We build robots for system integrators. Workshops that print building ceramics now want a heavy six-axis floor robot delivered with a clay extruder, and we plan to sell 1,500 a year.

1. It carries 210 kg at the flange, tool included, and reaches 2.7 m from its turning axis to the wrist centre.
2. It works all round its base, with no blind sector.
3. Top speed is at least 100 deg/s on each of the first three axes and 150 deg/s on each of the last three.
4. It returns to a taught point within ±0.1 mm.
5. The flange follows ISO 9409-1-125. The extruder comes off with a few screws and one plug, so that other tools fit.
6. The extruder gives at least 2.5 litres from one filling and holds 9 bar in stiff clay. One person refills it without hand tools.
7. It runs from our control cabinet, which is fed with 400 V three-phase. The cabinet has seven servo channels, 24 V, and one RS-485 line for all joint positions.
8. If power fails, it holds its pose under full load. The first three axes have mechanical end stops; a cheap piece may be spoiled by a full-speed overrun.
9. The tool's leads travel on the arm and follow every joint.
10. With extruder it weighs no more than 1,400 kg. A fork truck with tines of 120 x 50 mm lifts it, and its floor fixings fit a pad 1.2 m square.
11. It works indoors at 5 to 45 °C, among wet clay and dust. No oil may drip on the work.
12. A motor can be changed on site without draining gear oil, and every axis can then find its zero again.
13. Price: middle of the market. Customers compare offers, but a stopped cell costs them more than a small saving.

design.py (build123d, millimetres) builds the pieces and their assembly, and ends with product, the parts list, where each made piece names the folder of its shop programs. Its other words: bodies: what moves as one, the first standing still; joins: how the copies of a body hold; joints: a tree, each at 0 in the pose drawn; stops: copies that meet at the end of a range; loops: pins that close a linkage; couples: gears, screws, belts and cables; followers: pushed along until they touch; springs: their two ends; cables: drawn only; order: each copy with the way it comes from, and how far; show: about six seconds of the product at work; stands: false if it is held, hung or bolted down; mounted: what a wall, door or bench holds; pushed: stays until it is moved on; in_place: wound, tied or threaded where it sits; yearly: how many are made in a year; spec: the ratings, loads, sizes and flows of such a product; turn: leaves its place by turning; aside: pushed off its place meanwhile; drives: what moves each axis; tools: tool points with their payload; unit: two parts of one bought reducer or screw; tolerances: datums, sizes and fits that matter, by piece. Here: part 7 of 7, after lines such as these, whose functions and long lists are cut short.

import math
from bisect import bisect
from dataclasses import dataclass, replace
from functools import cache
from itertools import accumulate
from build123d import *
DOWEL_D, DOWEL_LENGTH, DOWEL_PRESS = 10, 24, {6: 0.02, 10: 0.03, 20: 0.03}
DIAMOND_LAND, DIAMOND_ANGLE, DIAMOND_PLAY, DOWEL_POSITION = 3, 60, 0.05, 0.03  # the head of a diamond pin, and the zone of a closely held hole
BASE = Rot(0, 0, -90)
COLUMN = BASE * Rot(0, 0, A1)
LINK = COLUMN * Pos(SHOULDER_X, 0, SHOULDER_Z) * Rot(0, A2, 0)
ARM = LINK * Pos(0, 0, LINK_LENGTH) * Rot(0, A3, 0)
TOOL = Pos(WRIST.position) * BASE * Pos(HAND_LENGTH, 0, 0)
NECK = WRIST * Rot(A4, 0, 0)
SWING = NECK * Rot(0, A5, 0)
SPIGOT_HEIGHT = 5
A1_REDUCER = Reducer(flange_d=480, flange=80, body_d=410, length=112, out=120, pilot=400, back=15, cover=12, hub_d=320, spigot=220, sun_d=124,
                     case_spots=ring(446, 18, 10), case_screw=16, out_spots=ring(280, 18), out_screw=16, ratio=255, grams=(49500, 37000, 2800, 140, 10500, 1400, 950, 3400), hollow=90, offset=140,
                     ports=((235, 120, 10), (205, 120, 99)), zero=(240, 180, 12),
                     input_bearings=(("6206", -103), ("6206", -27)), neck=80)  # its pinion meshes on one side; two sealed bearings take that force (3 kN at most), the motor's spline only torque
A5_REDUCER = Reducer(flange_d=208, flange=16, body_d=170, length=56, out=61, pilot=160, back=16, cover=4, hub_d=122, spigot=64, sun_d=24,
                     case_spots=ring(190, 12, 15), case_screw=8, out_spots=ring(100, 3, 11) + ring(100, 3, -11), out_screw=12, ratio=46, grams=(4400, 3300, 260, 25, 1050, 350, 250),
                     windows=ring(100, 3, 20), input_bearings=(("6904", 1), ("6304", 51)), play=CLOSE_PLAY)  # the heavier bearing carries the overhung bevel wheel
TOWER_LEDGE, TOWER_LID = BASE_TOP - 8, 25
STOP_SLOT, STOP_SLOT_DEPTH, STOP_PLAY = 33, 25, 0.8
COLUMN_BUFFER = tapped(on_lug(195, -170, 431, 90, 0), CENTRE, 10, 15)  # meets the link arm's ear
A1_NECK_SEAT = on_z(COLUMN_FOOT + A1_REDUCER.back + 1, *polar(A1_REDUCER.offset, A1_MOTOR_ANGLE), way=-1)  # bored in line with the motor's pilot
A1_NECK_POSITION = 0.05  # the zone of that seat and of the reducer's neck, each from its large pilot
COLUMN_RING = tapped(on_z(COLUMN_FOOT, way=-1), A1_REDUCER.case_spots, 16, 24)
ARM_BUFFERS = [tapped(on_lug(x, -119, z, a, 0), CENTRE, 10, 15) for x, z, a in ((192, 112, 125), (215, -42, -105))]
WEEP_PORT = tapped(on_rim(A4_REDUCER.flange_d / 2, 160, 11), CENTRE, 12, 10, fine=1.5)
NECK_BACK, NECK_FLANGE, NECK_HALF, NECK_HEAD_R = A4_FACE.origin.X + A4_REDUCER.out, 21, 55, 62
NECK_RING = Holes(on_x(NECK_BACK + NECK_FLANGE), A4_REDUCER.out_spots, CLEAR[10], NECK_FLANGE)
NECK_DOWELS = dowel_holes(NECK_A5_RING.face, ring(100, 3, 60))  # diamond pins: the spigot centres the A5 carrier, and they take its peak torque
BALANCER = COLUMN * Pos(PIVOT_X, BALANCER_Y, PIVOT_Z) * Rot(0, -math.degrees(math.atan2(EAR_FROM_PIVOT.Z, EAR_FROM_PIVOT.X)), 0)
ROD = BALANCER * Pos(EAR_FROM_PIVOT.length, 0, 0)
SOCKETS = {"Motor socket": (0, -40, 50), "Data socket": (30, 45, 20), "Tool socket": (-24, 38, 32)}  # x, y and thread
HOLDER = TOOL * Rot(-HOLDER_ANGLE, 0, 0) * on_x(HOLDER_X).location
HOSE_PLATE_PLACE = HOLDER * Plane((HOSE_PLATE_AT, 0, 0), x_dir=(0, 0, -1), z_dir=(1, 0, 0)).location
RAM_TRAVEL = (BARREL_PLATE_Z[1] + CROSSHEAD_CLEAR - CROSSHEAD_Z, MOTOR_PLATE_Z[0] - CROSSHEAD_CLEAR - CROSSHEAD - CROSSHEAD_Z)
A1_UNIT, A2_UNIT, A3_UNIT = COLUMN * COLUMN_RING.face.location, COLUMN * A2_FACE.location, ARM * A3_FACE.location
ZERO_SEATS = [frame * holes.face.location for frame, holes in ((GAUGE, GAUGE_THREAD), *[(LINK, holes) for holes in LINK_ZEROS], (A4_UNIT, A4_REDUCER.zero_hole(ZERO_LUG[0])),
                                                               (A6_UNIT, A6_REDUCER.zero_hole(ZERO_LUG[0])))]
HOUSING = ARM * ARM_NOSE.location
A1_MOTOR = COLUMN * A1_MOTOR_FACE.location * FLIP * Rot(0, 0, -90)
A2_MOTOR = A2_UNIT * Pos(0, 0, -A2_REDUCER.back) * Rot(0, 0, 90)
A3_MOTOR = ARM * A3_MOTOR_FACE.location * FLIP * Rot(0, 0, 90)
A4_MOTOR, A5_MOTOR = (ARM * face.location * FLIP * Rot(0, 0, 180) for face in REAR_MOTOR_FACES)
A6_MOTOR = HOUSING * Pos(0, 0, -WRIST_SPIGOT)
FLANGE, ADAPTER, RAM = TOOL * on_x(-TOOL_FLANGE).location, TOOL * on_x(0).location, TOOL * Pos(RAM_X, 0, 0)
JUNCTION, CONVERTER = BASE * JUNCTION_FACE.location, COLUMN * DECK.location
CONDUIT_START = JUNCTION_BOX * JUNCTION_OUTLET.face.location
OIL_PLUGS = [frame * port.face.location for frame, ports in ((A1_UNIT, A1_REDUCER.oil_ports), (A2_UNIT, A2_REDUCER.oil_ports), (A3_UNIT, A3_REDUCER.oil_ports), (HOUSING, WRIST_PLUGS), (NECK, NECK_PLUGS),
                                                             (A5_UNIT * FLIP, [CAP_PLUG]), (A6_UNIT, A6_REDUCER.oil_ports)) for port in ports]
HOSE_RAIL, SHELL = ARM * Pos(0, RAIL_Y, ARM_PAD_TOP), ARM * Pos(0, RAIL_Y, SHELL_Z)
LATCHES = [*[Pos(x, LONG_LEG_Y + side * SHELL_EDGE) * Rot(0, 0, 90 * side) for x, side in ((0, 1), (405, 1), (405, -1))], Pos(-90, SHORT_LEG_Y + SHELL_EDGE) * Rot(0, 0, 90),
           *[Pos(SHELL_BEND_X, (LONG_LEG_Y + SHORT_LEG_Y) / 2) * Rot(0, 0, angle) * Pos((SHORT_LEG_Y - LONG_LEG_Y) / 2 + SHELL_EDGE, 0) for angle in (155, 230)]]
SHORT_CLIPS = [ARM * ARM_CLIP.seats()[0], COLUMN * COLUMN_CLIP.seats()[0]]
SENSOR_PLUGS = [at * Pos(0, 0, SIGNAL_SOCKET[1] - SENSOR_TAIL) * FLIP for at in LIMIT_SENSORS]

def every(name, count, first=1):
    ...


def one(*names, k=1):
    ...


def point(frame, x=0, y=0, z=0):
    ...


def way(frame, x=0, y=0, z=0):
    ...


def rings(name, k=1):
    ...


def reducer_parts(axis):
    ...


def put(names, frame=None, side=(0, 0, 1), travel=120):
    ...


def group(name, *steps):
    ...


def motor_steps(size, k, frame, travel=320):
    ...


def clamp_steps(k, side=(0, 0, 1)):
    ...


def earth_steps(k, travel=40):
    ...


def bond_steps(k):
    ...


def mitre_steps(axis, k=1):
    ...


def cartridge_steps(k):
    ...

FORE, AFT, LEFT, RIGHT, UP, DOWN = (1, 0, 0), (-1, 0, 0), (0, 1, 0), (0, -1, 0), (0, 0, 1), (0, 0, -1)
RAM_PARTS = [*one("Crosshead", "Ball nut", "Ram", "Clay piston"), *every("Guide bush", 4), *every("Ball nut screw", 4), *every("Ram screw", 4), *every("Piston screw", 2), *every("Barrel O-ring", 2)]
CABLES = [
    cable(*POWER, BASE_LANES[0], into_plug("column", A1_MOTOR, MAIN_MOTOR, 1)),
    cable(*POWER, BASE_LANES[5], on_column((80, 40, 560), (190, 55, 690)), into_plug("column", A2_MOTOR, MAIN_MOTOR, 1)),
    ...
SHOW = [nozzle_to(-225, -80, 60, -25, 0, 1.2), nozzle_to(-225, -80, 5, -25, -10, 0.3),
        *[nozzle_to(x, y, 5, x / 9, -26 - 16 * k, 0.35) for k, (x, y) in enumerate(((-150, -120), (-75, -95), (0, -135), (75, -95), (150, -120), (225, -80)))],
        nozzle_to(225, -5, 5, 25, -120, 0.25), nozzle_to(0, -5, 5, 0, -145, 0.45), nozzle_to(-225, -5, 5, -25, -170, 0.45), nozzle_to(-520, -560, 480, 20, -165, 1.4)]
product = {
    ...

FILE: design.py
    "drives": [  # rated: continuous, at standstill and low speed. speed: the top of a move, with the motors at 5230, 5080, 4670, 5880, 5650 and 5660 rpm
        {"joint": "A1", "by": one("Main motor stator", "Main motor rotor", k=1), "rated": 5000, "peak": 12000, "speed": 123, "brake": True},
        {"joint": "A2", "by": one("Main motor stator", "Main motor rotor", k=2), "rated": 6300, "peak": 14000, "speed": 115, "brake": True},  # the counterbalance adds 7500 N m when the link arm is level
        {"joint": "A3", "by": one("Main motor stator", "Main motor rotor", k=3), "rated": 5500, "peak": 11000, "speed": 112, "brake": True},
        {"joint": "A4", "by": one("Wrist motor stator", "Wrist motor rotor", k=1), "rated": 1400, "peak": 3000, "speed": 179, "brake": True},
        {"joint": "A5", "by": one("Wrist motor stator", "Wrist motor rotor", k=2), "rated": 1400, "peak": 3000, "speed": 172, "brake": True, "with": "A4"},
        {"joint": "A6", "by": one("Hand motor stator", "Hand motor rotor"), "rated": 750, "peak": 1600, "speed": 219, "brake": True, "with": "A4"},  # and with A5
        {"joint": "ram", "by": one("Gear motor", "Gear motor output"), "rated": 10000, "peak": 16000, "speed": 25, "brake": True},
    ],
    "tools": [{"on": "Tool flange-1", "at": point(TOOL), "payload_kg": 210}],  # the extruder is part of this load
    # Supply, all from the control cabinet, which holds the main switch, fuses and drives and is left out:
    #   400 V three-phase from six drive channels, by the motor socket: A1 to A3 26 A each (60 A peak, 4 mm2), A4 and A5 11 A (28 A peak), A6 6.6 A (17 A peak).
    #   24 V 7 A from the cabinet's two brake outputs (A1 to A3, A4 to A6), on a pair in each motor's cable; each cable also earths its motor.
    #   24 V 0.4 A and the data line, by the data socket, to the converter board, which makes its own 5 V and 3.3 V.
    #   400 V 2 A (6 A peak) from a seventh drive channel and 24 V 1 A, by the tool socket, for the extruder.
    #   That channel's torque limit is set to 14 N m at the ball screw, the ram's peak of 16 kN, so that a blocked nozzle stalls the gear motor
    # Cables 1 to 6: motor and brake of A1 to A6. 7 to 12: their resolvers and thermistors, to inputs 2, 6, 5, 1, 4 and 3 of the converter board. 13: its supply and data.
    # 14: the extruder's four leads in one sleeve, from the back of the tool socket into the conduits and hoses, which take them to the extruder's plug.
    # From its socket: gear motor with brake and earth, its encoder, and the two limit sensors, all to the seventh drive. Then the seven leads from the converter's sockets to its board.
    # The last six: the earth, 6 mm2, from the motor socket to the studs of junction box and connector plate, and to the earth screws of base, column, link arm and forearm.
    # The stop buttons and the gate switch are wired in two channels to the cabinet, which cuts all seven drives and lets the brakes fall.
    "cables": CABLES,
    "order": [
        put(every("Floor plate", 4)), put(every("Floor anchor", 12), BASE),
        group("pedestal", put("Column-1"), put(reducer_parts("A1"), BASE, DOWN, 200), put(every("A1 case screw", 14) + every("Stop lug screw", 4), BASE, DOWN, 140), put("Base-1", BASE, DOWN, 200), put(every("A1 carrier screw", 18), BASE, DOWN, 260),
              put("Long cable clip-1", BASE, DOWN, 220)),
        put("@pedestal", BASE), put(every("Foot bolt", 8), BASE), group("stop", put("Stop pin-1"), put("Stop buffer-1", BASE)),
        {"put": ["@stop"], "path": [point(BASE, z=STOP_SLOT_DEPTH + 2), point(BASE, 45, 300)]},
        group("tower plate", put("Tower plate-1"), put("Gauge block-1", BASE), put(every("Gauge block screw", 2), BASE)),
        {"put": ["@tower plate"], "path": [point(BASE, z=TOWER_LID + 2), point(BASE, -200)]}, put(every("Tower screw", 4), BASE, UP, 45), put(every("Tower dowel", 2), BASE, UP, 55),
        *earth_steps(1), *earth_steps(2, 380), put("Cable clip-2", SHORT_CLIPS[1]), put("Buffer-4", COLUMN * COLUMN_BUFFER.face.location, UP, 40),
        group("junction", put("Junction box-1"), *bond_steps(1), put("Conduit fitting-1", CONDUIT_START), put(every("Fitting screw", 2, 3), CONDUIT_START)),
        put("Box gasket-3", JUNCTION), put("@junction", JUNCTION), put("Box gasket-4", JUNCTION),  # the gasket on the cast face is bedded in sealant
        group("connectors", put("Connector plate-1"), put(one(*SOCKETS), JUNCTION), put(one("Motor socket nut", "Data socket nut", "Tool socket nut"), JUNCTION, DOWN), *bond_steps(2)),
        put("@connectors", JUNCTION), put(every("Junction screw", 4), JUNCTION),
        *motor_steps("Main", 1, A1_MOTOR), put(reducer_parts("A2"), A2_UNIT), put(every("A2 case screw", 32), A2_UNIT, UP, 160), *motor_steps("Main", 2, A2_MOTOR), put("Lifting eye-1", BASE),
        put(every("Standoff", 6), BASE), put("Converter board-1", BASE), put(every("Board screw", 6), BASE),
        group("converter", put("Converter box-1"), put(every("Signal socket", 7), COLUMN, AFT, 30), put(every("Signal socket nut", 7), COLUMN, FORE)),
        put("Box gasket-1", BASE), put("@converter", BASE), put("Box gasket-2", BASE), put("Converter lid-1", BASE), put(every("Converter screw", 4), BASE), put(every("Signal plug", 7), COLUMN, FORE, 20),
        put("Link arm-1", LINK, RIGHT, 200), put(every("A2 carrier screw", 18), LINK, RIGHT, 220), put("Buffer-1", LINK, DOWN, 40), *earth_steps(3, 160),
        group("arm", put("Forearm-1"), put("Cable clip-1", ARM, LEFT), put("Cable tube-1", ARM, FORE, 980), put("Cable grommet-2", ARM, FORE, 360), put("Cable grommet-1", ARM, AFT),
              *earth_steps(4), put(reducer_parts("A3"), A3_UNIT, UP, 220), put(every("A3 case screw", 20), A3_UNIT),
              *[put(f"Buffer-{k + 2}", ARM * holes.face.location, UP, 20) for k, holes in enumerate(ARM_BUFFERS)]),
        put("@arm", ARM, LEFT, 200), put(every("A3 carrier screw", 18), LINK, RIGHT, 200), put(every("Long cable clip", 2, 2), LINK, RIGHT, 160), *motor_steps("Main", 3, A3_MOTOR),
        group("wrist", put("Wrist housing-1"), put("Motor O-ring-1", HOUSING, DOWN), put("Housing O-ring-1", HOUSING), put("Weep plug-1", HOUSING * WEEP_PORT.face.location),
              put(rings("Pinion bearing", 1) + rings("Pinion bearing", 2), HOUSING), put(one("A4 pinion", "A5 pinion"), HOUSING, UP, 180), put(every("Pinion seal", 2), HOUSING, DOWN),
              put(rings("Pinion tail bearing", 1) + rings("Pinion tail bearing", 2), HOUSING, DOWN), put(every("Pinion circlip", 2), HOUSING, DOWN),
              group("hollow shaft", put("Hollow shaft-1"), put("A5 wheel-1", HOUSING, DOWN), put(rings("Hollow shaft bearing"), HOUSING, DOWN)), put("@hollow shaft", HOUSING),
              group("A4 gear", put(reducer_parts("A4")), put("A4 wheel-1", HOUSING, DOWN)), put("@A4 gear", HOUSING, UP, 340), put(every("A4 case screw", 8), HOUSING),
              group("bevel drive", put("A5 bevel pinion-1"), put("A5 pinion shim-1", HOUSING, DOWN), put(rings("Neck bearing"), HOUSING, DOWN), put(rings("Small bearing"), HOUSING),
                    put("Centre shaft-1", HOUSING, DOWN), put("Gear spacer-1", HOUSING), *mitre_steps("A6")),
              group("neck", put("Wrist neck-1"), put("@bevel drive", HOUSING, DOWN, 250), put("Sleeve shim-1", HOUSING, DOWN, 420), put("Bearing sleeve-1", HOUSING, DOWN, 420), put("Neck O-ring-1", HOUSING, DOWN, 260)),
              put("@neck", HOUSING, UP, 440),
              *[{"put": [name], "path": [list(60 * Vector(way(NECK, *FORE))), list(2 * (Vector(point(NECK * seat)) - Vector(point(NECK * NECK_RING.face.location))))]}
                for name, seat in zip(every("A4 carrier screw", 12), NECK_RING.seats())],
              put("Pinion seal-3", HOUSING, DOWN), *motor_steps("Hand", 1, A6_MOTOR), put(every("Coupling sleeve", 2), HOUSING, DOWN, 240)),
        put("@wrist", HOUSING, UP, 260), put(every("Wrist screw", 8), HOUSING, UP, 540),
        group("swing", put("Swing housing-1"), put(every("Wrist buffer", 2), SWING, AFT, 260), put("Swing O-ring-1", SWING, FORE)), put("@swing", SWING, FORE, 220), put(rings("Cheek bearing"), SWING, RIGHT),
        put("Long zeroing cartridge-1", SWING, RIGHT), put("Cartridge O-ring-1", SWING, RIGHT),
        # The A5 reducer takes its pins on the bench, where its carrier rests on three posts through the windows of the cover
        group("A5 gear", put(reducer_parts("A5")), put(every("A5 dowel", 3), SWING, RIGHT), *mitre_steps("A5")), put("@A5 gear", SWING, LEFT), put(every("A5 carrier screw", 6), SWING, LEFT),
        group("cap", put("Reducer cap-1"), put("Cap O-ring-1", SWING, RIGHT)), put("@cap", SWING, LEFT), put(every("A5 case screw", 12), SWING, LEFT), *cartridge_steps(1), *cartridge_steps(2),
        group("belt", put(every("Transfer pulley", 2)), {"put": ["Transfer belt-1"], "in_place": "wound"}), put("@belt", SWING, RIGHT), put(every("Gear circlip", 2), SWING, RIGHT),
        put(one("Roller hub", "Belt roller"), SWING, RIGHT), put("Roller screw-1", SWING, RIGHT), put("Oval cover-1", SWING, RIGHT), put(every("Oval cover screw", 8), SWING, RIGHT),
        group("A6 gear", put(reducer_parts("A6")), *mitre_steps("A6", 4)), put("@A6 gear", SWING, FORE), put(every("A6 case screw", 12), SWING, FORE),
        put("Tool flange-1", FLANGE), put(every("A6 carrier screw", 12), FLANGE),
        *[group(f"shaft {k}", put(f"Connecting shaft-{k}"), put(f"Shaft end-{2 * k - 1}", ARM, AFT), put(f"Shaft end-{2 * k}", ARM, FORE)) for k in (1, 2)],
        put("@shaft 1", ARM, AFT, 950), put("@shaft 2", ARM, AFT, 950), *motor_steps("Wrist", 1, A4_MOTOR), *motor_steps("Wrist", 2, A5_MOTOR),
        *[put(name, seat, UP, 25) for name, seat in zip(every("Zeroing cartridge", 5) + every("Oil plug", 13), ZERO_SEATS + OIL_PLUGS)],
        group("piston rod", put("Piston rod-1"), put("Piston-1", ROD, AFT), put("Piston seal-1", ROD, AFT)),
        group("gland", put("Gland-1"), put("Gland back-up ring-1", ROD, AFT), put(one("Gland O-ring", "Rod seal"), ROD, AFT), put("Rod wiper-1", ROD, FORE)),
        group("manifold", put("Manifold-1"), put("Manifold dowel-1", ROD, AFT), *[put(name, ROD, side) for k, side in ((1, AFT), (2, FORE)) for name in one("Manifold back-up ring", "Manifold O-ring", k=k)]),
        group("counterbalance", put("Cylinder tube-1"), put("Cylinder bottom-1", ROD, AFT), put("Rear eye-1", ROD, AFT), put("@manifold", ROD, FORE), put("Manifold collar-1", ROD, FORE), put(rings("Rear bearing"), ROD, LEFT),
              put("Pivot pin-1", ROD, RIGHT, 180), put("@piston rod", ROD, FORE, 360), put("@gland", ROD, FORE, 200), put("Gland screw-1", ROD, FORE), put("Rod eye-1", ROD, FORE), put(rings("Rod bearing"), ROD, RIGHT),
              put(every("Accumulator seal", 2), ROD, AFT, 25), put(every("Accumulator", 2), ROD, AFT, 25),
              put("Manifold plug-1", ROD), put(one("Bursting disc", "Breather"), ROD, DOWN), put("Gauge seal-1", ROD, LEFT), put("Pressure gauge-1", ROD, LEFT), put(every("Charging valve", 2), ROD, RIGHT)),
        {**put("@counterbalance", ROD, RIGHT, 200), "turn": {"at": point(BALANCER), "axis": way(ROD, *LEFT), "angle": -20}},
        put("Ear pin-1", ROD, RIGHT, 180), put(every("Ear pin screw", 3), ROD, RIGHT), put("Pivot screw-1", COLUMN),
        *clamp_steps(1), *clamp_steps(2), *clamp_steps(3), group("rail", put("Hose rail-1"), *clamp_steps(4)), put("@rail", ARM), put(every("Rail screw", 4), ARM),
        put("Lower shell-1", ARM), put(every("Shell washer", 6), ARM), put(every("Shell screw", 6), ARM), put(every("Shell collar", 2), ARM), put("Hose guide-1", ARM, FORE), put("Return spring-1", ARM), put("Spring holder-1", ARM),
        put("Upper shell-1", ARM), *[put(f"Shell latch-{k + 1}", SHELL * place, FORE, 12) for k, place in enumerate(LATCHES)],
        group("adapter", put("Tool adapter-1"), put("Diamond pin-1", TOOL, AFT), put(["Tool dowel-1", "Diamond pin-2"], TOOL, FORE)), put("@adapter", TOOL, FORE), put(every("Adapter screw", 6), TOOL, FORE),
        group("holder", put("Holder ring-1"), put("Holder tube-1", HOLDER, FORE), put("Holder pin-1", HOLDER)),
        put("@holder", HOLDER, FORE), put("Holder cap-1", HOLDER, AFT), put(every("Holder screw", 2), HOLDER, AFT),
        group("hose plate", put("Hose plate-1"), put("Tube clamp-1", HOLDER, FORE), put(every("Tube clamp screw", 4), HOLDER, FORE), *clamp_steps(5)), put("@hose plate", HOLDER, FORE),
        put("Pinch screw-1", HOSE_PLATE_PLACE, LEFT), put("Tube plug-1", HOLDER, FORE),
        group("spine", put("Spine-1"), put("Extruder socket-1", TOOL, AFT), put(every("Fitting screw", 2), TOOL, AFT), put(every("Cover spacer", 6), TOOL, LEFT), put(every("Cover spacer", 6, 7), TOOL, RIGHT)),
        put("@spine", TOOL, FORE), put(every("Spine screw", 4), TOOL, FORE), put("Extruder plug-1", TOOL, AFT, 30),
        group("ram", put("Crosshead-1"), put(every("Guide bush", 4), TOOL), put("Ram-1", TOOL, DOWN), put(every("Ram screw", 4), TOOL), put(one("Ball screw", "Ball nut"), TOOL, UP, 300), put(every("Ball nut screw", 4), TOOL)),
        group("motor plate", put("Motor plate-1"), put(rings("Thrust bearing"), TOOL, DOWN), put("Bearing retainer-1", TOOL, DOWN), put([*every("Retainer screw", 4), "Limit sensor-2"], TOOL, DOWN)),
        group("press", put("Barrel plate-1"), put("Limit sensor-1", TOOL), put(every("Guide rod", 4), TOOL), put(every("Tie rod", 4), TOOL, DOWN),
              put(every("Tie nut", 4), TOOL, DOWN, 400), put(every("Ram buffer", 2), TOOL, UP, 420), put("@ram", TOOL, UP, 540), put(every("Ram buffer", 2, 3), TOOL),
              put("@motor plate", TOOL), put([*every("Guide rod screw", 4), "Lock nut-1"], TOOL), put(one("Gear motor", "Gear motor output"), TOOL), put(every("Gear motor screw", 4), TOOL, UP, 320),
              put("Clay piston-1", TOOL, DOWN, 360), put("Piston screw-1", TOOL, FORE), put("Piston screw-2", TOOL, AFT), put(every("Barrel O-ring", 2), TOOL, DOWN, 340),
              put(every("Tie nut", 4, 5), TOOL, DOWN), put("Nozzle plate-1", TOOL, DOWN, 150), put(every("Tie nut", 4, 9), TOOL, DOWN), put(every("Door magnet", 2), TOOL, FORE)),
        put("@press", TOOL, FORE), put("Top frame-1", TOOL), put(every("Plate screw", 8), TOOL, AFT, 60), *[put(name, at, UP, 20) for name, at in zip(every("Sensor plug", 2), SENSOR_PLUGS)],
        group("bracket", put("Cable bracket-1"), put("Cable gland-1", TOOL), put("Cable gland nut-1", TOOL, DOWN)), put("@bracket", TOOL), put(every("Bracket screw", 2), TOOL, FORE),
        group("barrel", put("Cone-1"), put("Barrel O-ring-3", TOOL), put("Nozzle-1", TOOL, DOWN), put("Barrel-1", TOOL)),
        {**put("@barrel", TOOL, FORE, 160), "aside": {name: list(RAM_TRAVEL[1] * Vector(way(TOOL, *UP))) for name in RAM_PARTS}},
        put(every("Gate bar", 2), TOOL, FORE), put(every("Thumb screw", 2), TOOL, UP, 30), put(every("Thumb screw", 2, 3), TOOL, DOWN, 30),
        group("covers", put(one("Upper cover", "Hinge panel", "Door")), put(every("Fixed leaf", 3) + every("Door leaf", 3), TOOL, LEFT), put(every("Hinge rivet", 12), TOOL, LEFT)),
        put("@covers", TOOL, FORE, 260), put("Side panel-1", TOOL, RIGHT), put(every("Cover screw", 16), TOOL, LEFT), put(every("Cover screw", 16, 17), TOOL, RIGHT),
        put("Table-1", BASE, FORE, 500), put("Print board-1", BASE), put("Clay tile-1", BASE),
    ],
    "tolerances": {"Wrist neck": {"datums": [point(NECK_DOWELS.face.location, y=NECK_HEAD_R - DOWEL_D), point(NECK_DOWELS.face.location, A5_REDUCER.spigot / 2, z=-SPIGOT_HEIGHT)],
                                  "features": [{"at": point(seat), "d": NECK_DOWELS.d, "position": DOWEL_POSITION} for seat in NECK_DOWELS.seats(-NECK_DOWELS.depth / 2)]},
                   "Column": {"datums": [point(COLUMN_RING.face.location, A1_REDUCER.pilot / 2 + 5), point(COLUMN_RING.face.location, A1_REDUCER.pilot / 2, z=-A1_REDUCER.back / 2)],
                              "features": [{"at": point(A1_NECK_SEAT.location, z=-10), "d": A1_REDUCER.neck, "position": A1_NECK_POSITION}]},
                   "A1 reducer case": {"datums": [[A1_REDUCER.pilot / 2 + 5, 0, 0], [(A1_REDUCER.pilot - A1_REDUCER.play) / 2, 0, -A1_REDUCER.back / 2]],  # the neck sets the centre distance of its first gears
                                       "features": [{"at": [*A1_REDUCER.input_spot, -A1_REDUCER.back - 10], "d": A1_REDUCER.neck - A1_REDUCER.play, "position": A1_NECK_POSITION}]},
                   "together": [["Base", "Tower plate"]]},  # their dowel holes are reamed with the plate screwed on, and the two stay a pair
    "show": SHOW,
    "stands": False,
    "mounted": [*every("Floor plate", 4), *every("Floor anchor", 12)],
    "spec": {"grams": 1220000, "volts": 400, "mates": [["Tool flange-1", "PCD 125"]],  # the arm's 1070 kg, and an estimated 150 kg of floor plates, hose pack and extruder
             "loads": [{"in": "Cylinder tube-1", "bar": 400}, {"in": "Barrel-1", "bar": 17}]},
}
